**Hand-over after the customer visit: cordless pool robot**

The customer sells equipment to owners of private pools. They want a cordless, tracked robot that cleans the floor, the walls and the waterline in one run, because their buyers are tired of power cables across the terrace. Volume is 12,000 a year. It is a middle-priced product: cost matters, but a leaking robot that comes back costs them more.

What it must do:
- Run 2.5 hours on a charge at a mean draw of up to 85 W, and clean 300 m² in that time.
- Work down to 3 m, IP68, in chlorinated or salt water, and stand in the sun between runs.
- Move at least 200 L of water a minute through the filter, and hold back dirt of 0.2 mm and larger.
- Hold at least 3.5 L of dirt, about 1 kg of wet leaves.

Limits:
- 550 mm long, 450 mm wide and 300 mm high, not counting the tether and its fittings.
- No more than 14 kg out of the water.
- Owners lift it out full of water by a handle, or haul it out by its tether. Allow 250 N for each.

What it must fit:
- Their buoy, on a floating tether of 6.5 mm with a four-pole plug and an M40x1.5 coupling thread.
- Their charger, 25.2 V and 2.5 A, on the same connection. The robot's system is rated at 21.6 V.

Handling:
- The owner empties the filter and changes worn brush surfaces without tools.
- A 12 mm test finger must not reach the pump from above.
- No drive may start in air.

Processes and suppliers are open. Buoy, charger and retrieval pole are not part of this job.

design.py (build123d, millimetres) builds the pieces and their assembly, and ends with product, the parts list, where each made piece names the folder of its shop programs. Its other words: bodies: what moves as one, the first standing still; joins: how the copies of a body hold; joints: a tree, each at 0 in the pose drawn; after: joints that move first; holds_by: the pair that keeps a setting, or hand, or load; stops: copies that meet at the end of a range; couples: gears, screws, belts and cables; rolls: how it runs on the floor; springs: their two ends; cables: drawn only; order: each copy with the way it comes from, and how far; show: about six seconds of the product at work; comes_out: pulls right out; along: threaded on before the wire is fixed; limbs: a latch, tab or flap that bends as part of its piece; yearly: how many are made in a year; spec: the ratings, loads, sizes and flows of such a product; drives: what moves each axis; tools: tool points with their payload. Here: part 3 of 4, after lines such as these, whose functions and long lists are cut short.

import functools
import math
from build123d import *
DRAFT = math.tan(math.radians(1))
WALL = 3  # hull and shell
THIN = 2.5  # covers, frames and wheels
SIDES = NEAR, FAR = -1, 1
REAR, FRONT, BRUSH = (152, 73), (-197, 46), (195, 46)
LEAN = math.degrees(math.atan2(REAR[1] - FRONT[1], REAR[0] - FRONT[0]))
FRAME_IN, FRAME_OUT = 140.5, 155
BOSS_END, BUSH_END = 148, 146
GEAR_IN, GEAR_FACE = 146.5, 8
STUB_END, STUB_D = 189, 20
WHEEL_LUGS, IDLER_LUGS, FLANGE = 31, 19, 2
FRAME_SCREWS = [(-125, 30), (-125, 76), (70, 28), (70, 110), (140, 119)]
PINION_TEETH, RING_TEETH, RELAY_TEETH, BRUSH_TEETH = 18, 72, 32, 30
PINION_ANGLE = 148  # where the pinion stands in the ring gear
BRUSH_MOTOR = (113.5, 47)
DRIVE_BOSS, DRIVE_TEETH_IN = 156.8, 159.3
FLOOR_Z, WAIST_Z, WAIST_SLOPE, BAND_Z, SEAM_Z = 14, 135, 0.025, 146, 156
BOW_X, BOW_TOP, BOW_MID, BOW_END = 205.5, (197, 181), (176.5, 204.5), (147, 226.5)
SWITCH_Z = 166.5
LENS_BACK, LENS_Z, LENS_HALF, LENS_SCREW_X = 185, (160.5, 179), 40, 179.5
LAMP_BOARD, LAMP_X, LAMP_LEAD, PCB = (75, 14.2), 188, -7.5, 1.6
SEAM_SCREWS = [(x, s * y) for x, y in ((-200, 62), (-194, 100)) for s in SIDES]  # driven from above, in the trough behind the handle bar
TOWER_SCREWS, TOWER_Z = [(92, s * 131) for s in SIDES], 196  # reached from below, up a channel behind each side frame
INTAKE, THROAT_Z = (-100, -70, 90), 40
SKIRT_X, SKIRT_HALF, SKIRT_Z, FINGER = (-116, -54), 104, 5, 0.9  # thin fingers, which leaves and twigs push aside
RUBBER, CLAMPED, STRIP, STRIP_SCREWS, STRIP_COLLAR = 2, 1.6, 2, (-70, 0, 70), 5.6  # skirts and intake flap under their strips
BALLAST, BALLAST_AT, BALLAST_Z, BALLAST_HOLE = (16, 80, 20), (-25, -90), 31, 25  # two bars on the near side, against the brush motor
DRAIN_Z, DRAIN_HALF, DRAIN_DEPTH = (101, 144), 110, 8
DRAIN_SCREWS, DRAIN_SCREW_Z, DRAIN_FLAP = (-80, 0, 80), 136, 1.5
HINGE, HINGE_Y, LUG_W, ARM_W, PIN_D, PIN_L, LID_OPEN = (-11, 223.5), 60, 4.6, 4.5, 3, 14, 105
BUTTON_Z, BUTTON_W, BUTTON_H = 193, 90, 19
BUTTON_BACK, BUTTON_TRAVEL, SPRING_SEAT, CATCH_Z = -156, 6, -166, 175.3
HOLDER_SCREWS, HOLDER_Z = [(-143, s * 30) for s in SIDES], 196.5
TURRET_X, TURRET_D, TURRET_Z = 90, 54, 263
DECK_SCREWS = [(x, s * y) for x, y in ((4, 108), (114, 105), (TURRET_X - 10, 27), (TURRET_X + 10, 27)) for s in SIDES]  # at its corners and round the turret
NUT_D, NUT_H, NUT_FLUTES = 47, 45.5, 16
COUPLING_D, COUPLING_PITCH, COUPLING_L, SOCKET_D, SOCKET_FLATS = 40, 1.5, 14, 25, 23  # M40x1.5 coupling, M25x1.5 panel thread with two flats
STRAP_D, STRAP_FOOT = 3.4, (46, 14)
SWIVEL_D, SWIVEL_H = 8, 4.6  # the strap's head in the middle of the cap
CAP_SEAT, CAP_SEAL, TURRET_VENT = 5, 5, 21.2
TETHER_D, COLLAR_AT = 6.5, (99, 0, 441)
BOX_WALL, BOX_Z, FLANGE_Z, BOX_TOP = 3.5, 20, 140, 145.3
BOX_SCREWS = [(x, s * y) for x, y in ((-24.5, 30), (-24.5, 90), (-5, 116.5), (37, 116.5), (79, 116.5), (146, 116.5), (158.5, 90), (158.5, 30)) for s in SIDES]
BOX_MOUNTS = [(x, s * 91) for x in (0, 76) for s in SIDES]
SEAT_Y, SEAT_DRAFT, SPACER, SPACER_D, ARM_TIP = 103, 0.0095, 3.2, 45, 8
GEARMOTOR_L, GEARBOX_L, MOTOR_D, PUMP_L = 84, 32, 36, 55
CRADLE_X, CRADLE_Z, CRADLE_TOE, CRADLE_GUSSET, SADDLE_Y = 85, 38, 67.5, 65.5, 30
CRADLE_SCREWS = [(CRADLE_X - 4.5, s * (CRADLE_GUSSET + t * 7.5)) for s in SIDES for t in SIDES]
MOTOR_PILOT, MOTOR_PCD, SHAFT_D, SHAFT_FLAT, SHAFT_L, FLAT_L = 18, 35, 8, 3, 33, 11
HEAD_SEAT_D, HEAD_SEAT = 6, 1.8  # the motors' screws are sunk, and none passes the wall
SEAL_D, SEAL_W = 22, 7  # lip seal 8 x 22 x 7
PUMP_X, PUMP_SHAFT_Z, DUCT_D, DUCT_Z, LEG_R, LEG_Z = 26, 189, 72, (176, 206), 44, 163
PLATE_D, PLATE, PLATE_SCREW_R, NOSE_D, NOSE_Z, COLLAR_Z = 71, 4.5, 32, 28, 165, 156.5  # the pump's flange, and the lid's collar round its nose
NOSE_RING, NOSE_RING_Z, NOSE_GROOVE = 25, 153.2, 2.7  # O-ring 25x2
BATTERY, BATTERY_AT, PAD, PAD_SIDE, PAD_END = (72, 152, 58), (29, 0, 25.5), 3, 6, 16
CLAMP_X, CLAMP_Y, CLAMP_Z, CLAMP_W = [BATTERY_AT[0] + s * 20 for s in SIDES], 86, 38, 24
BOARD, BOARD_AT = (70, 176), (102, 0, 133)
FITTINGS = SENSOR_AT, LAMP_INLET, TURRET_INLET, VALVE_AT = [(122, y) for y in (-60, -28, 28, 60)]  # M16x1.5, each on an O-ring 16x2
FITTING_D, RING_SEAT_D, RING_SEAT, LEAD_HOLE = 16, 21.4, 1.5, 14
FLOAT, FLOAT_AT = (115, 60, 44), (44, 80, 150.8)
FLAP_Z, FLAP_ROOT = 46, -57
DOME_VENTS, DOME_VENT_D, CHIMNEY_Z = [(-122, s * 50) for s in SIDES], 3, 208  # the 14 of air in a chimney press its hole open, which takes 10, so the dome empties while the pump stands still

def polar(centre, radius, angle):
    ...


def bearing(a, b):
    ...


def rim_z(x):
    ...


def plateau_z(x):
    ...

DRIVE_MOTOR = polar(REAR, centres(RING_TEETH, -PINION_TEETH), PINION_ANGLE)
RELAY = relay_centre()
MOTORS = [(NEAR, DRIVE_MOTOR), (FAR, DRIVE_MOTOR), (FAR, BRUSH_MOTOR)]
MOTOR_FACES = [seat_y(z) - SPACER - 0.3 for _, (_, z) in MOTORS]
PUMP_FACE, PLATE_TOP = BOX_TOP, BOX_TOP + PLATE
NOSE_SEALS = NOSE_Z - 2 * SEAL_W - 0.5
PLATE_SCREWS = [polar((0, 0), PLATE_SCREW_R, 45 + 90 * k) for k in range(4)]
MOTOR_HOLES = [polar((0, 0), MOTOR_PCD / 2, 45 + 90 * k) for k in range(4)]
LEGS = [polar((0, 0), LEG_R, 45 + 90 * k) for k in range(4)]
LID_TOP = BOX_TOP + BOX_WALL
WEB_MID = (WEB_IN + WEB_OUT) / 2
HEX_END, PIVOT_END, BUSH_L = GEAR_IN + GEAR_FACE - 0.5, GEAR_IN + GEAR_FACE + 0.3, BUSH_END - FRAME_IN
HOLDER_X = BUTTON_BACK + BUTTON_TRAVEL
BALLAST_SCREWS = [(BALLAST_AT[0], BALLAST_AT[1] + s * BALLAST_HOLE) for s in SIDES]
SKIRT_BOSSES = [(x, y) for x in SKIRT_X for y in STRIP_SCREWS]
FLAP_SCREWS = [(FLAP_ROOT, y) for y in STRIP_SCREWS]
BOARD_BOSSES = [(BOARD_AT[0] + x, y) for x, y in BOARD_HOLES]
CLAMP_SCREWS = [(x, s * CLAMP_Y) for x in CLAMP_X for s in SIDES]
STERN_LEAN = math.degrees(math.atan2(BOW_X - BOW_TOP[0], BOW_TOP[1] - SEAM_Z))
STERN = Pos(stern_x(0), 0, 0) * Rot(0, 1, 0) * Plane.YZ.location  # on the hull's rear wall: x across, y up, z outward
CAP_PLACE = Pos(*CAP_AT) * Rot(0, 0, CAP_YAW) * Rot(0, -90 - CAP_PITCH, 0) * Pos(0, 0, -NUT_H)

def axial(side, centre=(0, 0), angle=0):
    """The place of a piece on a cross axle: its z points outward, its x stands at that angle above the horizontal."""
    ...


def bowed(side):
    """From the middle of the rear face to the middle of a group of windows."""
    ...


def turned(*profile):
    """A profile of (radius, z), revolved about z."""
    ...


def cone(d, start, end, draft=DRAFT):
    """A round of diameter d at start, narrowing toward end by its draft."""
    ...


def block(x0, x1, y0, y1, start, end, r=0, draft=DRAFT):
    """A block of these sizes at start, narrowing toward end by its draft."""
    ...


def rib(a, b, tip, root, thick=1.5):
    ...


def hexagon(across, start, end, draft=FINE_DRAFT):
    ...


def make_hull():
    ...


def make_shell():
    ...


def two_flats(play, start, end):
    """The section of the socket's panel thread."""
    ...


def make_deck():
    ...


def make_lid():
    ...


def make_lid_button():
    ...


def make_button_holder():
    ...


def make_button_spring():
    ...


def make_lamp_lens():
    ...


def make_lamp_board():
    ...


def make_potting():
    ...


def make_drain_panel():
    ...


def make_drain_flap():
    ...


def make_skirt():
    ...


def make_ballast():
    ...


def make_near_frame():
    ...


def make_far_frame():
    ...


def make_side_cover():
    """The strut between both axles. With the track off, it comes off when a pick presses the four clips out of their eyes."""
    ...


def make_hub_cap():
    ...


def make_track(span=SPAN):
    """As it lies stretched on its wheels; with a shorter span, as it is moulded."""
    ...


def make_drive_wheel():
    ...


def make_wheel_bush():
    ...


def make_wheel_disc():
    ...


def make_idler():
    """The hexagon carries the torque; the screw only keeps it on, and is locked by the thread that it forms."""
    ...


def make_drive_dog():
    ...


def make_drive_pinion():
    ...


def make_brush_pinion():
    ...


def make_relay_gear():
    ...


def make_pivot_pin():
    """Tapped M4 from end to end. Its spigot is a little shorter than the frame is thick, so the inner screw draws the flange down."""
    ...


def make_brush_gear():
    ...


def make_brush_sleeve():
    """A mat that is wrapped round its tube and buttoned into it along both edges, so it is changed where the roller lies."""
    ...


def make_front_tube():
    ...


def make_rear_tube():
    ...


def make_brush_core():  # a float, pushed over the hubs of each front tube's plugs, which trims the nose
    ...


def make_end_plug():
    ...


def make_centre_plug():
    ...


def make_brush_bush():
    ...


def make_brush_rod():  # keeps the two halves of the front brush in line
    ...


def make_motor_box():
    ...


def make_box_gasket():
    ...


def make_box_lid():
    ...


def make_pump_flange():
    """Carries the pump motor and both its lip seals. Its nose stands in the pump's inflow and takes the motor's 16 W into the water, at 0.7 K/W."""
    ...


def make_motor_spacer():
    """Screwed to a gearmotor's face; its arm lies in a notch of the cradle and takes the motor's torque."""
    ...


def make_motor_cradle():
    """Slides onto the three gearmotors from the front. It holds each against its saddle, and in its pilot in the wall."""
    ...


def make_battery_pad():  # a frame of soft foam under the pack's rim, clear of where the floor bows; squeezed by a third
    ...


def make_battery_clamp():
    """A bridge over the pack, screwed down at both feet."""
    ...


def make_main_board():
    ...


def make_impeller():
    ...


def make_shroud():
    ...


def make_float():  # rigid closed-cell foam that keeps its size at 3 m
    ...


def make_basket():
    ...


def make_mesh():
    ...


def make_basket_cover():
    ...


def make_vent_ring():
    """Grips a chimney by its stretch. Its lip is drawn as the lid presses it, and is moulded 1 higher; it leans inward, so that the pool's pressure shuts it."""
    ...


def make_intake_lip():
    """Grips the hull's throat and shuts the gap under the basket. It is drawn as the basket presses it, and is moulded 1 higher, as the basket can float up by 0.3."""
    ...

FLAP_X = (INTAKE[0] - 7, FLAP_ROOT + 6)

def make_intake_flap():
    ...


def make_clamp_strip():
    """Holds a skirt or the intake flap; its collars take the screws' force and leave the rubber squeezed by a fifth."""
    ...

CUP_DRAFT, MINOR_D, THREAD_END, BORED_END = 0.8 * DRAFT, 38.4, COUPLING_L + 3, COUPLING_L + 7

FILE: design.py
def cored_r(z):
    """The bore of nut and cap as moulded, before it is threaded."""
    return MINOR_D / 2 - 0.15 - z * CUP_DRAFT


def fluted_cup():
    """The body of nut and cap: open at z = 0, with the M40x1.5 thread of the socket."""
    r, bore = NUT_D / 2, COUPLING_D / 2
    with BuildPart() as cup:
        add(cone(NUT_D, 0, NUT_H, CUP_DRAFT))
        fillet(cup.edges().sort_by(Axis.Z)[-1], 8)
        with PolarLocations(r + 1.1, NUT_FLUTES):
            add(Rot(0, -0.9, 0) * cone(4.4, 4, NUT_H, -CUP_DRAFT), mode=Mode.SUBTRACT)
        add(turned((0, -1), (bore + 0.4, -1), (bore + 0.4, 0), (bore, 0.4), (bore, THREAD_END), (MINOR_D / 2, THREAD_END), (MINOR_D / 2, BORED_END), (cored_r(BORED_END), BORED_END),
                   (cored_r(NUT_H - 8), NUT_H - 8), (bore - 2.8, NUT_H - 4.4), (bore - 5.5, NUT_H - WALL), (0, NUT_H - WALL)), mode=Mode.SUBTRACT)
    return cup.part


def make_tether_nut():
    with BuildPart() as nut:
        add(fluted_cup())
        add(cone(10.6, NUT_H - 5, NUT_H + 1, 0), mode=Mode.SUBTRACT)
    return nut.part


def make_socket_cap():
    with BuildPart() as cap:
        add(fluted_cup())
        add(cone(STRAP_D + 4, NUT_H - CAP_SEAT, NUT_H - 2, -DRAFT))  # the cap turns on the strap's barb
        add(cone(STRAP_D + 0.3, NUT_H + 1, NUT_H - CAP_SEAT, 0), mode=Mode.SUBTRACT)
        with PolarLocations(0, 6, 30):  # back the seal
            add(rib((9, 0), (MINOR_D / 2 + 0.2, 0), BORED_END + 0.2, NUT_H - 2.5))
    return cap.part


def make_cap_seal():  # silicone of 40 Shore A, which the socket's rim squeezes by a sixth
    with BuildPart() as seal:
        with BuildSketch():
            Circle(MINOR_D / 2 + 0.45)
        extrude(amount=CAP_SEAL)
    return seal.part


def strap_line():
    """From the peg under the deck, up and round to the head on the cap's end, which it enters from the side.
    It is 134 long, and the way over the cap to that head is 111 when the cap starts on the socket's thread."""
    foot, up = Vector(*STRAP_FOOT, plateau_z(STRAP_FOOT[0])), Vector(0, 0, 1)
    head = CAP_PLACE * Pos(0, 0, NUT_H + SWIVEL_H / 2) * Rot(0, 0, -25)
    tip, into = head.position, head.x_axis.direction
    bow = Edge.make_spline([foot + up * 3, (36, 23, 256), (27.5, 28, 277), (37, 20, 300), tip - into * 7], [up, into])
    return [Edge.make_line(foot - up * 4, foot + up * 3), bow, Edge.make_line(tip - into * 7, tip)]


def barb(z):
    """The head of the strap, which snaps in under a face at this height."""
    return turned((0, z - 0.25), (2.6, z - 0.25), (2.6, z - 0.9), (1, z - 4.5), (0, z - 4.5))


def make_cap_strap():
    z = plateau_z(STRAP_FOOT[0])
    with BuildPart() as strap:
        line = Wire(strap_line())
        with BuildSketch(Plane(line @ 0, x_dir=(0, 1, 0), z_dir=line % 0)):
            Circle(STRAP_D / 2)
        sweep(path=line)
        with Locations(STRAP_FOOT):
            add(turned((0, z + 0.25), (3, z + 0.25), (3, z + 1.2), (1, z + 2.6), (0, z + 2.6)))
            add(barb(z - THIN))
        with Locations(CAP_PLACE):
            add([cone(SWIVEL_D, NUT_H + 0.2, NUT_H + SWIVEL_H, 0), cone(STRAP_D, NUT_H + 1, NUT_H - CAP_SEAT - 1, 0), barb(NUT_H - CAP_SEAT)])
    return strap.part


def make_tether_collar():
    with BuildPart() as collar:
        Cylinder(5.5, 10)
        fillet(collar.edges().filter_by(GeomType.CIRCLE), 2)
        Hole((TETHER_D - 0.4) / 2)  # grips the tether by its stretch
    return collar.part


# ---------------------------------------------------------------- bought parts


def flatted_shaft(start, end):
    with BuildPart() as shaft:
        add(turned((0, start), (SHAFT_D / 2, start), (SHAFT_D / 2, end - 0.5), (SHAFT_D / 2 - 0.5, end), (1.5, end), (1.5, end - 11), (0, end - 11)))
        add(block(SHAFT_FLAT, 9, -9, 9, end - FLAT_L, end + 1, draft=0), mode=Mode.SUBTRACT)
    return shaft.part


def motor_case(pilot_h, *body):
    """A motor with its face at z = 0: pilot, bore for the shaft, four M3."""
    with BuildPart() as case:
        add(turned((0, -12), (SHAFT_D / 2 + 0.02, -12), (SHAFT_D / 2 + 0.02, pilot_h), (MOTOR_PILOT / 2 - 0.5, pilot_h), (MOTOR_PILOT / 2, pilot_h - 0.5), (MOTOR_PILOT / 2, 0), *body))
        with Locations(*MOTOR_HOLES):
            add(cone(3, 1, -8, 0), mode=Mode.SUBTRACT)
    return case.part


def make_gearmotor():
    return motor_case(6.5, (20.5, 0), (21, -0.5), (21, -GEARBOX_L), (MOTOR_D / 2, -GEARBOX_L), (MOTOR_D / 2, -76), (16, -77), (16, -GEARMOTOR_L), (0, -GEARMOTOR_L))


def make_gearmotor_shaft():
    return flatted_shaft(-11.9, SHAFT_L)


def make_pump_motor():
    return motor_case(3, (28, 0), (28.5, -0.5), (28.5, -10), (28, -10), (28, -45), (28.5, -45), (28.5, 1 - PUMP_L), (27.5, -PUMP_L), (0, -PUMP_L))


def make_pump_shaft():
    return flatted_shaft(-11.9, PUMP_SHAFT_Z - PUMP_FACE)


def make_lip_seal():
    r, lip = SEAL_D / 2, SHAFT_D / 2  # its rubber case is 0.24 over the bore, as ISO 6194 has it
    return turned((lip + 0.5, 0), (r - 0.4, 0), (r + 0.12, 0.6), (r + 0.12, SEAL_W), (r - 1.8, SEAL_W), (r - 1.8, 2), (lip + 2.4, 2), (lip + 2.2, 6), (lip + 0.6, 6), (lip, 4.8), (lip + 0.5, 3))


def make_battery():
    with BuildPart() as pack:
        Box(*BATTERY, align=(Align.CENTER, Align.CENTER, Align.MIN))
        fillet(pack.edges().filter_by(Axis.X), 4)
    return pack.part


SOCKET_TOP, SOCKET_TAIL, PLUG_D = 3 + COUPLING_L, 32, 20


def make_socket():
    big = COUPLING_D / 2
    with BuildPart() as socket:
        add(turned((0, 0), (big - 0.5, 0), (big - 0.5, 3), (big, 3), (big, SOCKET_TOP), (PLUG_D / 2 + 0.7, SOCKET_TOP), (PLUG_D / 2 + 0.1, SOCKET_TOP - 1), (PLUG_D / 2 + 0.1, 2), (0, 2)))
        add(two_flats(0, -14, 0))
        add(turned((0, -SOCKET_TAIL), (4.5, -SOCKET_TAIL), (10, -22), (10, -14), (0, -14)))  # moulded over its terminals and lead
    return socket.part


def make_socket_nut():
    return hexagon(30, 0, 6, 0) - cone(SOCKET_D, -1, 7, 0)


def make_plug():
    r, top = PLUG_D / 2, 0.5 + NUT_H - WALL
    return turned((0, 2.5), (r - 0.6, 2.5), (r, 3.2), (r, 9.6), (8.5, 9.6), (8.5, 12.4), (r, 12.4), (r, SOCKET_TOP), (13, SOCKET_TOP), (13, top), (5, top), (5, top + WALL), (0, top + WALL))


SWITCH_SEAT, SWITCH_L = WALL * math.cos(math.radians(STERN_LEAN)), 22


def make_switch():
    """Goes in from behind the wall, on which its shoulder bears; z = 0 is the wall's outside."""
    return turned((0, -SWITCH_L), (4.5, -SWITCH_L), (5.5, 3 - SWITCH_L), (5.5, -SWITCH_SEAT), (4, -SWITCH_SEAT), (4, 1.6), (3.4, 1.6), (3.3, 2.2), (0, 2.4))


def make_switch_nut():
    return turned((4, 0), (5.6, 0), (5.6, 0.8), (4.6, 1.6), (4, 1.6))


FITTING_TAIL, INLET_TOP, LEAD_PLUG_TOP = 13, 16, 40


def fitting(*head):
    """A potted part in the box's lid: M16x1.5, a flange over its O-ring, a hexagon, and this profile above them."""
    with BuildPart() as body:
        add(turned((0, -FITTING_TAIL), (FITTING_D / 2, -FITTING_TAIL), (FITTING_D / 2, 0), (12.5, 0), (12.5, 2), (0, 2)))
        add(hexagon(19, 2, 6, 0))
        add(turned((0, 6), *head))
    return body.part


def make_inlet():
    return fitting((6, 6), (6, INLET_TOP), (4.1, INLET_TOP), (4.1, 8), (0, 8))


def make_lead_plug():
    return turned((0, 8), (4, 8), (4, INLET_TOP), (6, INLET_TOP), (6, 7), (7.5, 7), (7.5, 20), (7, 20), (7, 31), (5.5, LEAD_PLUG_TOP), (0, LEAD_PLUG_TOP))


def make_relief_valve():
    return fitting((7, 6), (7, 8), (9, 8), (9, 15), (8, 16), (0, 16))


def make_water_sensor():
    with BuildPart() as sensor:
        add(fitting((8, 6), (8, 10), (0, 10)))
        with GridLocations(9, 1, 2, 1):
            add(cone(3, 10, 20, 0))
    return sensor.part


def make_fitting_nut():
    return hexagon(24, 0, 8, 0) - cone(FITTING_D, -1, 9, 0)


@functools.cache
def make_tapping_screw(d, length):
    head, high = {2.9: (2.75, 2.4), 3.5: (3.3, 2.9), 4.2: (4, 3.5)}[d]
    with BuildPart() as screw:
        add(turned((0, -length), (0.1 * d, -length), (d / 2, 0.8 * d - length), (d / 2, 0), (head, 0), (head, 0.58 * high), (0.65 * head, high), (0, high)))
        with PolarLocations(0, 2, angular_range=180):
            add(block(-0.5 * head, 0.5 * head, -0.4, 0.4, high + 1, 0.5 * high, draft=0), mode=Mode.SUBTRACT)
    return screw.part


def make_shaft_screw():
    with BuildPart() as screw:
        add(turned((0, -10), (1.15, -10), (1.5, -9.6), (1.5, 0), (2.8, 0), (2.8, 1.1), (1.6, 2.4), (0, 2.4)))
        with PolarLocations(0, 2, angular_range=180):
            add(block(-1.3, 1.3, -0.35, 0.35, 3, 1.2, draft=0), mode=Mode.SUBTRACT)
    return screw.part


def make_button_screw(d, length):
    with BuildPart() as screw:
        add(turned((0, -length), (0.38 * d, -length), (d / 2, 0.12 * d - length), (d / 2, 0), (0.95 * d, 0), (0.95 * d, 0.08 * d), (0.86 * d, 0.22 * d), (0.38 * d, 0.55 * d), (0, 0.55 * d)))
        add(hexagon(0.63 * d, d, 0.2 * d, 0), mode=Mode.SUBTRACT)
    return screw.part


WASHER = 1


def make_washer(bore):
    return turned((bore / 2, 0), (6, 0), (6, WASHER), (bore / 2, WASHER))


def make_hinge_pin():  # its three grooves, raised to 3.25, aren't drawn
    r = PIN_D / 2
    return turned((0, 0), (r - 0.3, 0), (r, 0.3), (r, PIN_L - 0.3), (r - 0.3, PIN_L), (0, PIN_L))


def make_o_ring(bore, cord):
    with BuildPart() as ring:
        Torus((bore + cord) / 2, cord / 2)
    return ring.part


# ---------------------------------------------------------------- places

UP = Rot(180, 0, 0)  # a screw driven from below
SWITCH_PLACE = Pos(BOW_X - (SWITCH_Z - SEAM_Z) * math.tan(math.radians(STERN_LEAN)), 0, SWITCH_Z) * Rot(0, 90 - STERN_LEAN, 0)
TURRET = Pos(TURRET_X, 0, TURRET_Z)
PUMP = Pos(PUMP_X, 0, 0)


def meshed(centre, teeth, angle, mate, mate_teeth):
    """The angle at which the mate's teeth fall into this gear's gaps."""
    line = bearing(centre, mate)
    return line + 180 - (angle - line) * teeth / mate_teeth + 180 / mate_teeth


RELAY_ANGLE = meshed(BRUSH, BRUSH_TEETH, 0, RELAY, RELAY_TEETH)
SHAFT_ANGLES = [PINION_ANGLE + (LEAN - PINION_ANGLE) * RING_TEETH / PINION_TEETH] * 2 + [meshed(RELAY, RELAY_TEETH, RELAY_ANGLE, BRUSH_MOTOR, PINION_TEETH)]
SHAFTS = [axial(side, centre, angle) for (side, centre), angle in zip(MOTORS, SHAFT_ANGLES)]
FACES = [axial(side, centre) * Pos(0, 0, face) for (side, centre), face in zip(MOTORS, MOTOR_FACES)] + [PUMP * Pos(0, 0, PUMP_FACE)]
SEAL_SEATS = [axial(side, centre) * Pos(0, 0, SEAT_Y + BOX_WALL) for side, centre in MOTORS] + [PUMP * Pos(0, 0, NOSE_SEALS)]
SHAFT_ENDS = [shaft * Pos(0, 0, face + SHAFT_L) for shaft, face in zip(SHAFTS, MOTOR_FACES)]
PIVOT = axial(FAR, RELAY)
PIVOT_ENDS = [PIVOT * Pos(0, 0, FRAME_IN) * UP, PIVOT * Pos(0, 0, PIVOT_END)]
BUSHES = [axial(side, centre, 90) for centre in (FRONT, BRUSH) for side in SIDES] + [axial(side, DRIVE_MOTOR, 90) * Pos(0, 0, DRIVE_BOSS + FRAME_IN) * UP for side in SIDES] + [axial(FAR, BRUSH_MOTOR, 90)]
WHEELS = [axial(side, REAR, LEAN) for side in SIDES]
IDLERS = [axial(side, FRONT, LEAN + turn * 360 / IDLER_LUGS) for side, turn in zip(SIDES, (0, 4))]
ROLLERS = IDLERS + [axial(side, BRUSH) for side in SIDES]

# The main board's sockets, as (x, y) in the robot; their plugs hang below the board
PLUGS = {"near motor": (75, -68), "lamps": (75, -47), "pump": (75, -20), "battery": (75, 14), "turret": (75, 31), "brush motor": (75, 50), "far motor": (75, 69.5), "water": (131, -44)}
PLUG_Z = BOARD_AT[2] - PCB - 8

if __name__ == "__main__":
    screw, m3, seal, sleeve, end_plug, bush = make_tapping_screw, make_button_screw(3, 8), make_lip_seal(), make_brush_sleeve(), make_end_plug(), make_brush_bush()
    track, side_cover, hub_cap, wheel, wheel_bush, disc, idler = make_track(), make_side_cover(), make_hub_cap(), make_drive_wheel(), make_wheel_bush(), make_wheel_disc(), make_idler()

    drive_pinion, gearmotor, motor_shaft, spacer, front_tube, centre_plug = make_drive_pinion(), make_gearmotor(), make_gearmotor_shaft(), make_motor_spacer(), make_front_tube(), make_centre_plug()
    lens, lamp_board, potting, skirt, ballast, foam, battery_clamp = make_lamp_lens(), make_lamp_board(), make_potting(), make_skirt(), make_ballast(), make_float(), make_battery_clamp()
    inlet, lead_plug, fitting_nut, fitting_ring, hinge_pin, strip, core = make_inlet(), make_lead_plug(), make_fitting_nut(), make_o_ring(FITTING_D, 2), make_hinge_pin(), make_clamp_strip(), make_brush_core()
    dog, shaft_washer, shaft_screw, pivot_washer, pivot_screw = make_drive_dog(), make_washer(3.2), make_shaft_screw(), make_washer(4.3), make_button_screw(4, 6)
    vent_ring = make_vent_ring()
    assembly = Compound(children=[
        Location() * make_hull(),  # Hull-1
        Location() * make_shell(),  # Shell-1
        *[place * screw(3.5, 16) for place in [Pos(x, y, SEAM_Z + THIN) for x, y in SEAM_SCREWS] + [Pos(x, y, TOWER_Z - THIN) * UP for x, y in TOWER_SCREWS]],  # Seam screw
        Location() * make_deck(),  # Deck-1
        *[Pos(x, y, rim_z(x) - 3.9) * UP * screw(3.5, 13) for x, y in DECK_SCREWS],  # Deck screw
        Location() * make_lid(),  # Lid-1
        *[axial(side, HINGE) * Pos(0, 0, HINGE_Y - PIN_L / 2) * hinge_pin for side in SIDES],  # Hinge pin
        Location() * make_lid_button(),  # Lid button-1
        Pos(SPRING_SEAT, 0, BUTTON_Z) * Rot(0, 90, 0) * make_button_spring(),  # Button spring-1
        Location() * make_button_holder(),  # Button holder-1
        *[Pos(x, y, HOLDER_Z - THIN) * UP * screw(2.9, 9.5) for x, y in HOLDER_SCREWS],  # Holder screw
        *[bowed(side) * lens for side in SIDES],  # Lamp lens
        *[bowed(side) * Pos(LAMP_X, 0, sum(LENS_Z) / 2) * Plane.YZ.location * lamp_board for side in SIDES],  # Lamp board
        *[bowed(side) * potting for side in SIDES],  # Potting
        *[bowed(side) * Pos(LENS_SCREW_X, 0, LENS_Z[1] - 1.8) * UP * screw(2.9, 9.5) for side in SIDES],  # Lens screw
        SWITCH_PLACE * make_switch(),  # Power switch-1
        SWITCH_PLACE * make_switch_nut(),  # Switch nut-1
        STERN * make_drain_panel(),  # Drain panel-1
        STERN * make_drain_flap(),  # Drain flap-1
        *[STERN * Pos(y, DRAIN_SCREW_Z, -WALL) * UP * screw(2.9, 9.5) for y in DRAIN_SCREWS],  # Drain screw
        *[Pos(x, 0, FLOOR_Z) * Rot(0, 0, turn) * skirt for x, turn in zip(SKIRT_X, (0, 180))],  # Skirt
        *[place * strip for place in [Pos(x, 0, FLOOR_Z - CLAMPED) * UP for x in SKIRT_X] + [Pos(FLAP_ROOT, 0, FLAP_Z + CLAMPED)]],  # Clamp strip
        *[Pos(x, y, FLOOR_Z - CLAMPED - STRIP) * UP * screw(2.9, 9.5) for x, y in SKIRT_BOSSES],  # Skirt screw
        *[Pos(*BALLAST_AT, BALLAST_Z + k * BALLAST[2]) * ballast for k in range(2)],  # Ballast
        *[Pos(x, y, BALLAST_Z + 2 * BALLAST[2]) * screw(4.2, 50) for x, y in BALLAST_SCREWS],  # Ballast screw
        axial(NEAR) * make_near_frame(),  # Near frame-1
        axial(FAR) * make_far_frame(),  # Far frame-1
        *[axial(side, centre) * Pos(0, 0, BOSS_END + THIN) * screw(4.2, 13) for side in SIDES for centre in FRAME_SCREWS],  # Frame screw
        *[place * track for place in WHEELS],  # Track
        *[place * side_cover for place in WHEELS],  # Side cover
        *[place * hub_cap for place in WHEELS],  # Hub cap
        *[place * wheel for place in WHEELS],  # Drive wheel
        *[axial(side, REAR, 90) * wheel_bush for side in SIDES],  # Wheel bush
        *[place * disc for place in WHEELS],  # Wheel disc
        *[place * Pos(0, 0, STUB_END + THIN) * screw(4.2, 13) for place in WHEELS],  # Wheel screw
        *[place * idler for place in IDLERS],  # Idler
        *[place * drive_pinion for place in SHAFTS[:2]],  # Drive pinion
        SHAFTS[2] * make_brush_pinion(),  # Brush pinion-1
        axial(FAR, RELAY, RELAY_ANGLE) * make_relay_gear(),  # Relay gear-1
        PIVOT * make_pivot_pin(),  # Pivot pin-1
        *[place * pivot_washer for place in PIVOT_ENDS],  # Pivot washer
        *[place * Pos(0, 0, WASHER) * pivot_screw for place in PIVOT_ENDS],  # Pivot screw
        ROLLERS[3] * make_brush_gear(),  # Brush gear-1
        *[place * Pos(0, 0, HEX_END + 3) * screw(3.5, 13) for place in IDLERS + ROLLERS[3:]],  # Hub screw
        *[place * sleeve for place in ROLLERS],  # Brush sleeve
        *[place * end_plug for place in ROLLERS],  # End plug
        *[place * bush for place in BUSHES],  # Brush bush
        *[place * front_tube for place in IDLERS],  # Front tube
        *[place * centre_plug for place in IDLERS],  # Centre plug
        ROLLERS[2] * make_rear_tube(),  # Rear tube-1
        *[place * core for place in IDLERS],  # Brush core
        IDLERS[0] * make_brush_rod(),  # Brush rod-1
        Location() * make_motor_box(),  # Motor box-1
        *[Pos(x, y, BOX_Z - THIN) * UP * screw(4.2, 16) for x, y in BOX_MOUNTS],  # Mount screw
        Location() * make_box_gasket(),  # Box gasket-1
        Location() * make_box_lid(),  # Box lid-1
        *[Pos(x, y, LID_TOP) * screw(3.5, 16) for x, y in BOX_SCREWS],  # Box screw
        *[place * gearmotor for place in FACES[:3]],  # Gearmotor
        *[place * Pos(0, 0, face) * motor_shaft for place, face in zip(SHAFTS, MOTOR_FACES)],  # Gearmotor shaft
        FACES[3] * make_pump_motor(),  # Pump motor-1
        FACES[3] * make_pump_shaft(),  # Pump shaft-1
        *[place * Rot(0, 0, 180) * spacer for place in FACES[:3]],  # Motor spacer
        Location() * make_motor_cradle(),  # Motor cradle-1
        *[Pos(x, y, CRADLE_Z + WALL) * screw(3.5, 13) for x, y in CRADLE_SCREWS],  # Cradle screw
        PUMP * make_pump_flange(),  # Pump flange-1
        PUMP * Pos(0, 0, NOSE_RING_Z) * make_o_ring(NOSE_RING, 2),  # Flange O-ring-1
        *[PUMP * Pos(x, y, PUMP_FACE) * UP * screw(2.9, 13) for x, y in PLATE_SCREWS],  # Flange screw
        *[face * Pos(x, y, thick - HEAD_SEAT) * m3 for face, thick in zip(FACES, [SPACER] * 3 + [PLATE]) for x, y in MOTOR_HOLES],  # Motor screw
        *[seat * Pos(0, 0, k * SEAL_W) * seal for seat in SEAL_SEATS for k in range(2)],  # Lip seal
        *[end * Pos(0, 0, -FLAT_L) * dog for end in SHAFT_ENDS],  # Drive dog
        *[end * shaft_washer for end in SHAFT_ENDS],  # Shaft washer
        *[place * shaft_screw for place in [end * Pos(0, 0, WASHER) for end in SHAFT_ENDS] + [PUMP * Pos(0, 0, PUMP_SHAFT_Z + THIN)]],  # Shaft screw
        PUMP * make_impeller(),  # Impeller-1
        PUMP * make_shroud(),  # Shroud-1
        *[PUMP * Pos(x, y, LEG_Z + THIN) * screw(3.5, 13) for x, y in LEGS],  # Shroud screw
        Pos(BATTERY_AT[0], 0, BOX_Z + BOX_WALL) * make_battery_pad(),  # Battery pad-1
        Pos(*BATTERY_AT) * make_battery(),  # Battery-1
        *[Pos(x, 0, 0) * battery_clamp for x in CLAMP_X],  # Battery clamp
        *[Pos(x, y, CLAMP_Z + THIN) * screw(3.5, 13) for x, y in CLAMP_SCREWS],  # Battery screw
        Pos(*BOARD_AT) * UP * make_main_board(),  # Main board-1
        *[Pos(x, y, BOARD_AT[2] - PCB) * UP * screw(2.9, 9.5) for x, y in BOARD_BOSSES],  # Board screw
        Pos(*SENSOR_AT, LID_TOP) * make_water_sensor(),  # Water sensor-1
        Pos(*LAMP_INLET, LID_TOP) * inlet,  # Lamp inlet-1
        Pos(*TURRET_INLET, LID_TOP) * inlet,  # Turret inlet-1
        Pos(*VALVE_AT, LID_TOP) * make_relief_valve(),  # Relief valve-1
        *[Pos(x, y, LID_TOP - RING_SEAT / 2) * fitting_ring for x, y in FITTINGS],  # Fitting O-ring
        *[Pos(x, y, BOX_TOP - 8) * fitting_nut for x, y in FITTINGS],  # Fitting nut
        Pos(*LAMP_INLET, LID_TOP) * lead_plug,  # Lamp plug-1
        Pos(*TURRET_INLET, LID_TOP) * lead_plug,  # Turret plug-1
        *[Pos(FLOAT_AT[0], s * FLOAT_AT[1], FLOAT_AT[2]) * foam for s in SIDES],  # Float
        Location() * make_basket(),  # Basket-1
        Location() * make_mesh(),  # Filter mesh-1
        Location() * make_basket_cover(),  # Basket cover-1
        Pos(0, 0, FLAP_Z) * make_intake_flap(),  # Intake flap-1
        *[Pos(x, y, FLAP_Z + CLAMPED + STRIP) * screw(2.9, 13) for x, y in FLAP_SCREWS],  # Flap screw
        *[Pos(x, y) * vent_ring for x, y in DOME_VENTS],  # Vent ring
        Location() * make_intake_lip(),  # Intake lip-1
        TURRET * make_socket(),  # Socket-1
        TURRET * Pos(0, 0, -WALL - 6) * make_socket_nut(),  # Socket nut-1
        TURRET * make_plug(),  # Tether plug-1
        TURRET * Pos(0, 0, 11) * make_o_ring(17, 2),  # Plug O-ring-1
        TURRET * Pos(0, 0, 0.5) * make_tether_nut(),  # Tether nut-1
        Pos(*COLLAR_AT) * Rot(0, 6, 0) * make_tether_collar(),  # Tether collar-1
        CAP_PLACE * make_socket_cap(),  # Socket cap-1
        CAP_PLACE * Pos(0, 0, BORED_END - CAP_SEAL) * make_cap_seal(),  # Cap seal-1
        Location() * make_cap_strap(),  # Cap strap-1
    ])


def copies(name, *numbers):
    return [f"{name}-{n}" for n in numbers]


def every(name, count):
    return copies(name, *range(1, count + 1))


def made(name, material, finish, **more):
    return name, {"folder": name.lower().replace(" ", "_"), "material": material, "finish": finish, **more}


def bought(name, what, finish, material, **more):
    return name, {"bought": what, "finish": finish, "material": material, **more}


def stainless(what, *names):
    return [bought(name, what, "stainless steel", "stainless steel 316") for name in names]


def thread(d, pitch, start, end, male=False, at=(0, 0)):
    return {"male": male, "d": d, "pitch": pitch, "from": [*at, start], "to": [*at, end]}


def put(names, way=None, travel=0, **more):
    return {"put": [names] if isinstance(names, str) else names, **({"from": way, "travel": travel} if way else {}), **more}


def hinge(name, centre, y, on="frame"):
    return {"name": name, "type": "hinge", "on": on, "moves": name, "at": [centre[0], y, centre[1]], "axis": [0, -1, 0]}


def lead(d, finish, *points):
    return {"d": d, "finish": finish, "through": [["frame", list(at), list(way)] for at, way in points]}


ABOVE, BELOW, AFT, AHEAD = (0, 0, 1), (0, 0, -1), (1, 0, 0), (-1, 0, 0)
OUT = {NEAR: (0, -1, 0), FAR: (0, 1, 0)}
WHITE, GREY, DARK, BLACK = "#e9edee plastic", "#b9c1c4 plastic", "#45494c plastic", "#232527 plastic"
GEARMOTOR = "DC gear motor 42 mm, 24 V 15 W, 27:1, 111 rpm, 8 mm stainless D-shaft, Hall encoder, keyed 6-pole plug"
PUMP_MOTOR = "brushless motor 57 mm, 24 V 60 W, 3000 rpm, built-in commutation, two ball bearings, keyed 4-pole plug"
CONNECTOR = "IP68 socket, 4 poles, 5 A, its back moulded over onto 0.4 m of water-blocked lead; M25x1.5 with two flats, M40x1.5 coupling"
SWITCH = "IP68 latching push switch 8 mm, 36 V 0.5 A, fitted from behind, potted onto its lead"
INLET = "IP68 M12 bulkhead socket, 4 poles, 4 A, {}-coded, M16x1.5, potted, with a lead to a keyed plug"
LEAD_PLUG = "IP68 M12 plug, 4 poles, 4 A, {}-coded, moulded onto {}"
FITTING_THREAD = thread(FITTING_D, 1.5, 0, -FITTING_TAIL, True)
INLET_THREADS, LEAD_PLUG_THREADS = [FITTING_THREAD, thread(12, 1, 6, INLET_TOP, True)], [thread(12, 1, 7, INLET_TOP)]
MOTOR_THREADS = [thread(3, 0.5, 0, -8, at=p) for p in MOTOR_HOLES]
CUP_THREAD = [thread(COUPLING_D, COUPLING_PITCH, 0.4, THREAD_END)]
MOTOR_SIDES = [side for side, _ in MOTORS]
SWITCH_OUT = tuple(SWITCH_PLACE.z_axis.direction)
SWITCH_BACK = tuple((SWITCH_PLACE * Pos(0, 0, -SWITCH_L)).position)
CAP_END = tuple(CAP_PLACE.z_axis.direction)
DRAIN_OUT, DRAIN_ROOT = tuple(STERN.z_axis.direction), DRAIN_SCREW_Z - 7


def lens_way(side, sign):
    return tuple(bowed(side).x_axis.direction * sign)


def plug(name, way=ABOVE):
    return (*PLUGS[name], PLUG_Z), way


def motor_tail(n):
    """Where a gearmotor's lead leaves it."""
    side, (x, z) = MOTORS[n]
    return (x - 16, side * (MOTOR_FACES[n] - GEARMOTOR_L + 4), z), AHEAD


def plug_tail(at, dx=0, dy=0, way=ABOVE):
    return (at[0] + dx, at[1] + dy, LID_TOP + LEAD_PLUG_TOP), way


def fitting_tail(at):
    return (*at, LID_TOP - FITTING_TAIL), BELOW


def lamp_pad(side):
    return tuple((bowed(side) * Pos(LENS_BACK, LAMP_LEAD, sum(LENS_Z) / 2)).position), lens_way(side, 1)


def roller_steps(n, side):
    return [put(f"Front tube-{n}"), put(f"Centre plug-{n}", OUT[-side], 20), put(f"Brush core-{n}", OUT[side], 120), put(f"End plug-{n}", OUT[side], 20)]


def pinion_steps(name, n, side):
    return [put(name, OUT[side], 50), put(f"Shaft washer-{n}", OUT[side], 45), put(f"Shaft screw-{n}", OUT[side], 50)]


def track_steps(n, side):
    out = OUT[side]
    return [*pinion_steps(f"Drive pinion-{n}", n, side), put(f"Wheel bush-{n}", out, 40), put(f"Drive wheel-{n}", out, 40), put(f"Wheel disc-{n}", out, 10),
            put(f"Wheel screw-{n}", out, 20), put(f"Idler-{n}", out, 20), put(f"Hub screw-{n}", out, 50), put(f"Side cover-{n}", out, 25), put(f"Track-{n}", in_place="wound"), put(f"Hub cap-{n}", out, 25)]


product = {
    "name": "Cordless tracked pool cleaning robot",
    "yearly": 12000,
    "pieces": dict([
        made("Hull", "ASA", GREY), made("Shell", "ASA", WHITE), made("Deck", "ASA", WHITE), made("Lid", "ASA", WHITE),
        made("Lid button", "ASA", "#12b8dc plastic"), made("Button holder", "acetal (POM)", WHITE), made("Button spring", "stainless steel 316", "stainless steel"),
        made("Lamp lens", "PC", "#1f86b0 plastic"), made("Lamp board", "FR4", "green"), made("Main board", "FR4", "green"),
        made("Drain panel", "ASA", DARK), made("Drain flap", "rubber EPDM", "black rubber"), made("Skirt", "TPE", DARK), made("Ballast", "stainless steel 316", "stainless steel"),
        made("Near frame", "ASA", DARK), made("Far frame", "ASA", DARK), made("Side cover", "ASA", GREY), made("Hub cap", "ASA", GREY), made("Track", "TPU", DARK, set=True),
        made("Drive wheel", "acetal (POM)", DARK), made("Wheel bush", "HDPE", WHITE), made("Wheel disc", "ASA", WHITE), made("Idler", "acetal (POM)", DARK),
        made("Drive pinion", "PBT-GF30", WHITE), made("Brush pinion", "PBT-GF30", WHITE), made("Relay gear", "acetal (POM)", BLACK), made("Brush gear", "PBT-GF30", WHITE),
        made("Brush sleeve", "TPE", DARK), made("End plug", "acetal (POM)", DARK), made("Centre plug", "acetal (POM)", DARK), made("Brush bush", "HDPE", WHITE),
        made("Front tube", "PVC", GREY), made("Rear tube", "PVC", GREY), made("Brush core", "foam", "#7fb6d9 plastic"), made("Brush rod", "stainless steel 316", "stainless steel"),
        made("Motor box", "PP-GF30", BLACK), made("Box lid", "PP-GF30", BLACK), made("Box gasket", "rubber EPDM", "black rubber"), made("Motor spacer", "PP-GF30", BLACK),
        made("Impeller", "PP-GF30", BLACK), made("Shroud", "PP-GF30", WHITE), made("Battery pad", "foam", BLACK), made("Battery clamp", "PP-GF30", BLACK),
        made("Motor cradle", "PP-GF30", BLACK), made("Pump flange", "aluminium 6061-T6", "#55585a anodised aluminium"), made("Float", "foam", "#7fb6d9 plastic"),
        made("Drive dog", "sintered stainless steel", "stainless steel"), made("Pivot pin", "stainless steel 316", "stainless steel", threads=[thread(4, 0.7, FRAME_IN + 0.1, PIVOT_END)]),
        made("Basket", "PP", WHITE), made("Basket cover", "PP", WHITE), made("Intake flap", "silicone", BLACK), made("Vent ring", "silicone", BLACK), made("Intake lip", "silicone", BLACK), made("Clamp strip", "PP-GF30", BLACK),
        made("Tether nut", "PA6-GF30", DARK, threads=CUP_THREAD), made("Socket cap", "PA6-GF30", DARK, threads=CUP_THREAD), made("Cap seal", "silicone", BLACK), made("Cap strap", "TPU", DARK), made("Tether collar", "TPE", "#0a62b8 plastic"),
        bought("Gearmotor", GEARMOTOR, "zinc steel", "steel", grams=440, threads=MOTOR_THREADS),
        bought("Gearmotor shaft", GEARMOTOR, "stainless steel", "stainless steel 316", grams=16, threads=[thread(3, 0.5, SHAFT_L, SHAFT_L - 11)]),
        bought("Pump motor", PUMP_MOTOR, "blackened steel", "steel", grams=520, threads=MOTOR_THREADS),
        bought("Pump shaft", PUMP_MOTOR, "stainless steel", "stainless steel 316", grams=22, threads=[thread(3, 0.5, PUMP_SHAFT_Z - PUMP_FACE, PUMP_SHAFT_Z - PUMP_FACE - 11)]),
        bought("Lip seal", "rotary shaft lip seal 8 x 22 x 7, FKM, stainless spring", "black rubber", "rubber FKM", grams=4),
        bought("Battery", "lithium-ion battery pack 6S4P, 21.6 V 12.8 Ah, 15 A, with protection board, balancer and thermistor", "#2a62b5 plastic", "PVC", grams=1300),
        bought("Filter mesh", "woven polypropylene filter mesh sleeve, 180 micron", "#d8dcd8 plastic", "PP", grams=14),
        bought("Potting", "polyurethane potting resin", BLACK, "resin", grams=4),
        bought("Socket", CONNECTOR, BLACK, "PA6-GF30", grams=45, threads=[thread(COUPLING_D, COUPLING_PITCH, 3, SOCKET_TOP, True), thread(SOCKET_D, 1.5, 0, -14, True)]),
        bought("Socket nut", "back nut M25x1.5, 30 across flats, glass-filled nylon", BLACK, "PA6-GF30", grams=3, threads=[thread(SOCKET_D, 1.5, 0, 6)]),
        bought("Tether plug", "IP68 plug, 4 poles, moulded onto 3.5 m of floating cable", DARK, "PA6-GF30", grams=30),
        bought("Plug O-ring", "ORING 17x2", "black rubber", "rubber EPDM"),
        bought("Power switch", SWITCH, "white plastic", "PC", grams=4, threads=[thread(8, 0.75, 1.6, -SWITCH_SEAT, True)]),
        bought("Switch nut", "round dress nut M8x0.75", "white plastic", "PC", grams=0.2, threads=[thread(8, 0.75, 0, 1.6)]),
        bought("Lamp inlet", INLET.format("B"), BLACK, "PA6-GF30", grams=12, threads=INLET_THREADS), bought("Turret inlet", INLET.format("A"), BLACK, "PA6-GF30", grams=12, threads=INLET_THREADS),
        bought("Lamp plug", LEAD_PLUG.format("B", "the three leads of button and lamps"), BLACK, "TPU", grams=9, threads=LEAD_PLUG_THREADS),
        bought("Turret plug", LEAD_PLUG.format("A", "the lead of the turret's socket"), BLACK, "TPU", grams=9, threads=LEAD_PLUG_THREADS),
        bought("Relief valve", "IP68 pressure relief valve M16x1.5, opens outward at 0.15 bar", "yellow plastic", "PA6-GF30", grams=9, threads=[FITTING_THREAD]),
        bought("Water sensor", "IP68 water probe M16x1.5, two titanium pins, potted, with a lead to a keyed plug", BLACK, "PA6-GF30", grams=10, threads=[FITTING_THREAD]),
        bought("Fitting O-ring", "ORING 16x2", "black rubber", "rubber EPDM"), bought("Fitting nut", "ISO4035 M16x1.5", GREY, "PA6"), bought("Flange O-ring", "ORING 25x2", "black rubber", "rubber EPDM"),
        *stainless("TAPPING 2.9x9.5", "Holder screw", "Lens screw", "Skirt screw", "Board screw", "Drain screw"), *stainless("TAPPING 2.9x13", "Flap screw", "Flange screw"),
        *stainless("TAPPING 3.5x13", "Deck screw", "Cradle screw", "Hub screw", "Shroud screw", "Battery screw"),
        *stainless("TAPPING 3.5x16", "Seam screw", "Box screw"), *stainless("TAPPING 4.2x13", "Frame screw", "Wheel screw"),
        *stainless("TAPPING 4.2x16", "Mount screw"), *stainless("TAPPING 4.2x50", "Ballast screw"),
        *stainless("ISO7380 M3x8", "Motor screw"), *stainless("ISO7380 M4x6", "Pivot screw"),
        bought("Shaft screw", "pan head screw M3x10, A4, locking patch on the thread", "stainless steel", "stainless steel 316", grams=1, threads=[thread(3, 0.5, 0, -10, True)]),
        *stainless("wide washer 3.2 x 12 x 1, A4", "Shaft washer"), *stainless("wide washer 4.3 x 12 x 1, A4", "Pivot washer"),
        bought("Hinge pin", "grooved pin 3 x 14, A4, taper grooves over half its length", "stainless steel", "stainless steel 316", grams=0.8),
    ]),
    "bodies": {
        "frame": ["Hull-1"],
        "near wheel": ["Drive wheel-1", "Hub cap-1"], "far wheel": ["Drive wheel-2", "Hub cap-2"],
        "near pinion": ["Drive pinion-1", "Gearmotor shaft-1", "Drive dog-1", "Shaft washer-1", "Shaft screw-1"], "far pinion": ["Drive pinion-2", "Gearmotor shaft-2", "Drive dog-2", "Shaft washer-2", "Shaft screw-2"],
        # The rod lies loose in all four plugs; it is counted with the near half
        "near front brush": ["Idler-1", "Hub screw-1", "End plug-1", "Front tube-1", "Centre plug-1", "Brush core-1", "Brush sleeve-1", "Brush rod-1"],
        "far front brush": ["Idler-2", "Hub screw-2", "End plug-2", "Front tube-2", "Centre plug-2", "Brush core-2", "Brush sleeve-2"],
        "rear brush": ["Rear tube-1", "End plug-3", "End plug-4", "Brush sleeve-3", "Brush sleeve-4", "Brush gear-1", "Hub screw-3"],
        "relay gear": ["Relay gear-1"], "brush pinion": ["Brush pinion-1", "Gearmotor shaft-3", "Drive dog-3", "Shaft washer-3", "Shaft screw-3"],
        "impeller": ["Impeller-1", "Pump shaft-1", "Shaft screw-4"],
        "lid": ["Lid-1", "Button holder-1", "Button spring-1", *every("Holder screw", 2), *every("Hinge pin", 2)], "button": ["Lid button-1"],
        "basket": ["Basket-1", "Filter mesh-1", "Basket cover-1", "Intake flap-1", "Clamp strip-3", *every("Flap screw", 3), *every("Vent ring", 2)],
    },
    "joins": [
        *([f"Side cover-{n}", frame, "snap"] for n, frame in ((1, "Near frame-1"), (2, "Far frame-1"))),
        *([f"Hub cap-{n}", f"Drive wheel-{n}", "snap"] for n in (1, 2)),
        # The plugs are only pushed in: their keys turn the tubes and the bushes shut them in, whether they come out tight or loose
        *([f"{kind}-{n}", f"Front tube-{n}", "press"] for kind in ("End plug", "Centre plug") for n in (1, 2)),
        *([plug_, "Rear tube-1", "press"] for plug_ in copies("End plug", 3, 4)),
        *([f"Brush core-{n}", f"Centre plug-{n}", "press"] for n in (1, 2)),
        *([f"Brush sleeve-{n}", tube, "snap"] for n, tube in enumerate(("Front tube-1", "Front tube-2", "Rear tube-1", "Rear tube-1"), 1)),
        *([seal_, "Motor box-1" if k < 6 else "Pump flange-1", "press"] for k, seal_ in enumerate(every("Lip seal", 8))),
        # Each pin holds in the outer arm by its raised grooves
        *([pin, "Lid-1", "press"] for pin in every("Hinge pin", 2)),
        # The resin is poured in and sets
        *([f"Potting-{n}", f"Lamp lens-{n}", "glue"] for n in (1, 2)),
        ["Basket-1", "Filter mesh-1", "weld"], ["Basket cover-1", "Basket-1", "snap"],
        # Rings and lip grip the chimneys and the throat by their stretch
        *([ring, "Basket cover-1", "press"] for ring in every("Vent ring", 2)), ["Intake lip-1", "Hull-1", "press"],
        # The collar grips the tether by its stretch, and the cap swivels on the strap's barb
        ["Cap strap-1", "Deck-1", "snap"], ["Cap strap-1", "Socket cap-1", "snap"], ["Cap seal-1", "Socket cap-1", "press"],
    ],
    "joints": [
        hinge("near wheel", REAR, -WEB_MID), hinge("far wheel", REAR, WEB_MID),
        hinge("near pinion", DRIVE_MOTOR, -GEAR_IN), hinge("far pinion", DRIVE_MOTOR, GEAR_IN),
        hinge("near front brush", FRONT, -FRAME_IN), hinge("far front brush", FRONT, FRAME_IN),
        hinge("rear brush", BRUSH, 0), hinge("relay gear", RELAY, GEAR_IN + GEAR_FACE / 2), hinge("brush pinion", BRUSH_MOTOR, FRAME_IN),
        {"name": "impeller", "type": "hinge", "on": "frame", "moves": "impeller", "at": [PUMP_X, 0, PUMP_FACE], "axis": [0, 0, 1]},
        {"name": "lid", "type": "hinge", "on": "frame", "moves": "lid", "at": [HINGE[0], 0, HINGE[1]], "axis": [0, 1, 0], "range": [0, LID_OPEN], "after": {"button": BUTTON_TRAVEL}, "holds_by": ["Lid button-1", "Shell-1"]},
        {"name": "button", "type": "slide", "on": "lid", "moves": "button", "at": [SPRING_SEAT, 0, BUTTON_Z], "axis": [1, 0, 0], "range": [0, BUTTON_TRAVEL]},
        {"name": "basket", "type": "slide", "on": "frame", "moves": "basket", "at": [sum(INTAKE[:2]) / 2, 0, THROAT_Z], "axis": [0, 0, 1], "range": [0, 190], "comes_out": True, "holds_by": "hand", "after": {"button": BUTTON_TRAVEL, "lid": LID_OPEN}},
    ],
    "stops": [
        {"joint": "lid", "at": 0, "between": ["Lid-1", "Shell-1"]}, {"joint": "lid", "at": LID_OPEN, "between": ["Lid-1", "Shell-1"]},
        {"joint": "button", "at": 0, "between": ["Lid button-1", "Lid-1"]}, {"joint": "button", "at": BUTTON_TRAVEL, "between": ["Lid button-1", "Button holder-1"]},
        {"joint": "basket", "at": 0, "between": ["Basket-1", "Hull-1"]},
    ],
    "couples": [
        *({"follows": f"{side} pinion", "drive": f"{side} wheel", "ratio": RING_TEETH / PINION_TEETH, "between": [f"Drive pinion-{n}", f"Drive wheel-{n}"]} for n, side in ((1, "near"), (2, "far"))),
        *({"follows": f"{side} front brush", "drive": f"{side} wheel", "between": [f"Idler-{n}", f"Drive wheel-{n}"], "belt": f"Track-{n}"} for n, side in ((1, "near"), (2, "far"))),
        {"follows": "relay gear", "drive": "rear brush", "ratio": -BRUSH_TEETH / RELAY_TEETH, "between": ["Relay gear-1", "Brush gear-1"]},
        {"follows": "brush pinion", "drive": "relay gear", "ratio": -RELAY_TEETH / PINION_TEETH, "between": ["Brush pinion-1", "Relay gear-1"]},
    ],
    # At the battery's 21.6 V the gearmotors give 100 rpm; their rotors give 0.048 N m rated, and 0.076 at the bridges' limit.
    # Tracks: x 27 x 4 x 0.72 = 3.7 and 5.9 N m, at 25 rpm or 0.18 m/s. Rear brush: x 27 x 30/18 x 0.68 = 1.5 and 2.3 N m, at 60 rpm.
    # Pump: 34 mm of pitch at 2700 rpm, less a quarter for slip, through 39 cm2 = 268 L/min, of which about 230 pass the filter.
    # That takes 0.15 N m, and the two lip seals 0.03; as the filter fills, the controller slows the pump to keep its current at the rating.
    "drives": [
        *({"joint": f"{side} wheel", "by": [f"Gearmotor-{n}", f"Gearmotor shaft-{n}"], "rated": 3, "peak": 5.9, "speed": 150} for n, side in ((1, "near"), (2, "far"))),
        {"joint": "rear brush", "by": ["Gearmotor-3", "Gearmotor shaft-3"], "rated": 1.2, "peak": 2.3, "speed": 360},
        {"joint": "impeller", "by": ["Pump motor-1", "Pump shaft-1"], "rated": 0.19, "peak": 0.3, "speed": 16200},
    ],
    "tools": [{"on": "Basket-1", "at": [sum(INTAKE[:2]) / 2, 0, 90], "payload_kg": 1}],
    "rolls": {"along": [-1, 0, 0], "wheels": [["near front brush", "Brush sleeve-1"], ["far front brush", "Brush sleeve-2"]], "driven_by": "near front brush"},
    # The pump lifts the intake flap and sucks the drain flap shut; carried by its handle, the robot empties through the drain.
    "limbs": [
        {"name": "intake flap", "of": "Intake flap-1", "box": [[FLAP_X[0] - 1, -100, -1], [INTAKE[1] + 6, 100, RUBBER + 1]], "at": [INTAKE[1] + 6, 0, FLAP_Z + RUBBER], "axis": [0, 1, 0], "range": [0, 70]},
        {"name": "drain flap", "of": "Drain flap-1", "box": [[-101, DRAIN_Z[0], -1], [101, DRAIN_ROOT, DRAIN_FLAP + 1]], "at": list((STERN * Pos(0, DRAIN_ROOT, DRAIN_FLAP)).position), "axis": [0, -1, 0], "range": [0, 10]},
    ],
    "springs": [{"copy": "Button spring-1", "from": ["button", [SPRING_SEAT, 0, BUTTON_Z]], "to": ["lid", [HOLDER_X, 0, BUTTON_Z]]}],
    # Rails. Battery, 21.6 V (25.2 V full), 3.9 A mean and 9.3 A peak, through the main board's 10 A fuse and its main MOSFET, which feeds everything else.
    # The latching power button holds that MOSFET on, with no firmware between: released, or with its lead broken, it cuts all drives and leaves only leakage on the pack.
    # Left on, a divider in the same path lets go at about 18 V. Logic, 3.3 V, 0.1 A, from a converter that the switched rail or the charger feeds.
    # Charger, 25.2 V 2.5 A, from the turret socket through a fuse, a diode and a MOSFET that the controller turns on only between 0 and 45 C at the pack's thermistor.
    # The socket's other two poles are the RS-485 pair to the buoy's radio, which has its own cell; a TVS array at its plug on the board guards both.
    # Track and brush motors: one DRV8871 bridge each, limited to 1.4 A, by a 6-core lead that also carries the Hall encoder.
    # Pump motor: switched by a MOSFET over a shunt, which an amplifier reads (2.5 V at the 5 A peak), by a 4-core lead with speed and tacho. Battery: 3-core lead with its thermistor.
    # Water probe: 2-core lead to an input; no drive starts in air. A humidity sensor on the board stops drives and charge if the box leaks.
    # Power button and both lamp boards: a 2-core lead each, joined inside the moulding of their M12 plug. The turret socket's lead has its own M12 plug.
    # The leads to the shell have loops for 120 of lift, those of battery and gearmotors for 90 of the box's lid, so that a hand reaches each plug.
    "cables": [
        lead(TETHER_D, "#0a62b8 plastic", ((TURRET_X, 0, TURRET_Z + NUT_H + 0.5), ABOVE), ((92, 0, 368), (0.08, 0, 1)), (COLLAR_AT, (0.105, 0, 1)), ((108, 0, 520), (0.08, 0, 1)), ((111, 0, 555), (0.1, 0, 1))),
        lead(5, "#2a8fc0 plastic", ((TURRET_X, 0, TURRET_Z - SOCKET_TAIL), BELOW), ((TURRET_X, 0, 197), BELOW), ((110, 0, 175), (1, 0, -0.2)), ((146, 30, 163), OUT[FAR]), ((146, 74, 160), OUT[FAR]),
             ((143, 98, 184), ABOVE), ((133, 74, 209), (-0.3, -1, 0)), ((123, 48, 209), (-0.15, -1, 0)), plug_tail(TURRET_INLET, way=BELOW)),
        lead(3, "black rubber", plug_tail(LAMP_INLET, -2, -2), ((122, -46, 204), (0.2, -1, 0)), ((132, -76, 203), (0.3, -1, 0)), ((144, -98, 181), BELOW), ((147, -74, 159), OUT[FAR]),
             ((148, -20, 157), OUT[FAR]), ((166, 0, 156), AFT), (SWITCH_BACK, SWITCH_OUT)),
        lead(2.5, "black rubber", plug_tail(LAMP_INLET, 0, 2.5), ((133, -18, 203), (1, 0.8, 0)), ((156, 16, 199), (0.2, 1, 0)), ((160, 33, 184), BELOW), ((163, 16, 168), OUT[NEAR]), ((165, -66, 168), OUT[NEAR]), lamp_pad(NEAR)),
        lead(2.5, "black rubber", plug_tail(LAMP_INLET, 2.5, -1), ((136, -36, 204), (1, -0.7, 0)), ((156, -62, 203), (0.3, -1, 0)), ((162, -76, 190), BELOW), ((168, -60, 177), OUT[FAR]), ((169, 54, 174), OUT[FAR]), lamp_pad(FAR)),
        *(lead(3.5, "grey plastic", fitting_tail(at), ((at[0] - 13, at[1], 119), (-1, 0, -0.5)), ((89, (at[1] + 3 * PLUGS[name][1]) / 4, 110), (-1, (PLUGS[name][1] - at[1]) / 35, 0)), plug(name))
          for at, name in ((LAMP_INLET, "lamps"), (TURRET_INLET, "turret"))),
        lead(2.5, "grey plastic", fitting_tail(SENSOR_AT), ((*SENSOR_AT, PLUG_Z), BELOW), ((126.5, -52, 114), (0.55, 1, 0)), plug("water")),
        lead(5, "red plastic", ((BATTERY_AT[0], 68, BATTERY_AT[2] + BATTERY[2]), ABOVE), ((BATTERY_AT[0], 74, 108), (0, 0.4, 1)), ((13, 83, 128), (-1, 0, 0.4)), ((-6, 63, 130), (0, -1, -0.1)),
             ((18, 40, 120), (1, -0.1, -0.4)), ((58, 24, 105), (1, -0.6, 0)), plug("battery")),
        lead(4, "black rubber", (polar((PUMP_X, 0), 28.5, -25) + (PUMP_FACE - PUMP_L + 6,), (1, -0.4, 0)), plug("pump")),
        *(lead(4, "black rubber", motor_tail(n), ((68, s * 32, 94), (-1, s * 0.5, 0)), ((30, s * 47, 93), (-1, s * 0.3, 0)), ((12, s * 70, 93), OUT[s]), ((34, s * 93, 95), AFT), ((62, s * 83, 102), (1, -s * 0.8, 0.6)), plug(name))
          for n, (s, name) in enumerate(((NEAR, "near motor"), (FAR, "far motor")))),
        lead(4, "black rubber", motor_tail(2), ((76, -2, 48), OUT[NEAR]), ((75, -26, 48), OUT[NEAR]), ((75, -43, 64), ABOVE), ((75, -26, 80), OUT[FAR]), ((75, 28, 80), OUT[FAR]), ((75, 50, 102), ABOVE), plug("brush motor")),
    ],
    "order": [
        *({"group": f"gearmotor {n}", "steps": [put([f"Gearmotor-{n}", f"Gearmotor shaft-{n}"]), put(f"Motor spacer-{n}", OUT[side], 38), put(copies("Motor screw", *range(4 * n - 3, 4 * n + 1)), OUT[side], 38)]}
          for n, side in enumerate(MOTOR_SIDES, 1)),

        {"group": "pump", "steps": [
            put("Pump flange-1"), put("Lip seal-7", ABOVE, 20), put("Lip seal-8", ABOVE, 12), put("Flange O-ring-1", ABOVE, 15), put(["Pump motor-1", "Pump shaft-1"], BELOW, 50), put(copies("Motor screw", 13, 14, 15, 16), ABOVE, 50)]},
        {"group": "box top", "steps": [
            put("Box lid-1"), put("@pump", BELOW, 50), put(every("Flange screw", 4), BELOW, 70),
            put(every("Fitting O-ring", 4), ABOVE, 5), put(["Water sensor-1", "Lamp inlet-1", "Turret inlet-1", "Relief valve-1"], ABOVE, 20), put(every("Fitting nut", 4), BELOW, 15),
            put("Main board-1", BELOW, 10), put(every("Board screw", 6), BELOW, 15)]},
        {"group": "motor unit", "steps": [
            put("Motor box-1"),
            *(put(f"Lip seal-{2 * n + k}", OUT[side], 20) for n, side in enumerate(MOTOR_SIDES) for k in (1, 2)),
            *(put(f"@gearmotor {n}", path=[[0, -MOTOR_SIDES[n - 1] * 30.4, 0], [0, 0, 130]]) for n in (3, 2, 1)),
            put("Motor cradle-1", path=[[-27, 0, 0.3], [0, 0, 115]]), put(every("Cradle screw", 4), ABOVE, 130),
            put("Battery pad-1", ABOVE, 130), put("Battery-1", ABOVE, 130), put(every("Battery clamp", 2), ABOVE, 120), put(every("Battery screw", 4), ABOVE, 130),
            put("Box gasket-1", ABOVE, 10), put("@box top", ABOVE, 70), put(every("Box screw", 16), ABOVE, 30),
            put("Impeller-1", ABOVE, 18), put("Shaft screw-4", ABOVE, 20), put("Shroud-1", ABOVE, 40), put(every("Shroud screw", 4), ABOVE, 50),
            *(put(f"Drive dog-{n}", OUT[side], 15) for n, side in enumerate(MOTOR_SIDES, 1)), put(every("Float", 2), ABOVE, 15)]},
        {"group": "filter", "steps": [
            put("Basket-1"), put("Filter mesh-1", ABOVE, 145), put("Intake flap-1", ABOVE, 130), put("Clamp strip-3", ABOVE, 130), put(every("Flap screw", 3), ABOVE, 140), put("Basket cover-1", ABOVE, 22), put(every("Vent ring", 2), ABOVE, 15)]},
        *({"group": f"lamp {n}", "steps": [put(f"Lamp lens-{n}"), put(f"Lamp board-{n}", lens_way(side, -1), 20), put(f"Potting-{n}", in_place="poured")]} for n, side in enumerate(SIDES, 1)),
        {"group": "turret", "steps": [put("Deck-1"), put("Socket-1", ABOVE, 30), put("Socket nut-1", BELOW, 50)]},
        {"group": "top", "steps": [
            put("Shell-1"), *(put(f"@lamp {n}", path=[[v * 5 for v in lens_way(side, -1)], [0, 0, -30]]) for n, side in enumerate(SIDES, 1)), put(every("Lens screw", 2), BELOW, 30),
            put("Power switch-1", [-v for v in SWITCH_OUT], 15), put("Switch nut-1", SWITCH_OUT, 10),
            put("Lid-1", ABOVE, 40), *(put(f"Hinge pin-{n}", OUT[side], 16) for n, side in enumerate(SIDES, 1)),
            put("Lid button-1", path=[[9, 0, 0], [0, 0, -6.5], [6, 0, 0], [0, 0, -50]]), put("Button spring-1", AFT, 22), put("Button holder-1", path=[[7, 0, 0], [0, 0, -50]]), put(every("Holder screw", 2), BELOW, 45),
            put("@turret", ABOVE, 25), put(every("Deck screw", 8), BELOW, 70)]},
        *({"group": f"half brush {n}", "steps": roller_steps(n, side)} for n, side in enumerate(SIDES, 1)),
        {"group": "rear roller", "steps": [put("Rear tube-1"), *(put(f"End plug-{n}", OUT[side], 20) for n, side in enumerate(SIDES, 3))]},
        {"group": "frame 1", "steps": [put("Near frame-1"), put(copies("Brush bush", 1, 3), OUT[FAR], 10), put("Brush bush-5", OUT[NEAR], 10)]},
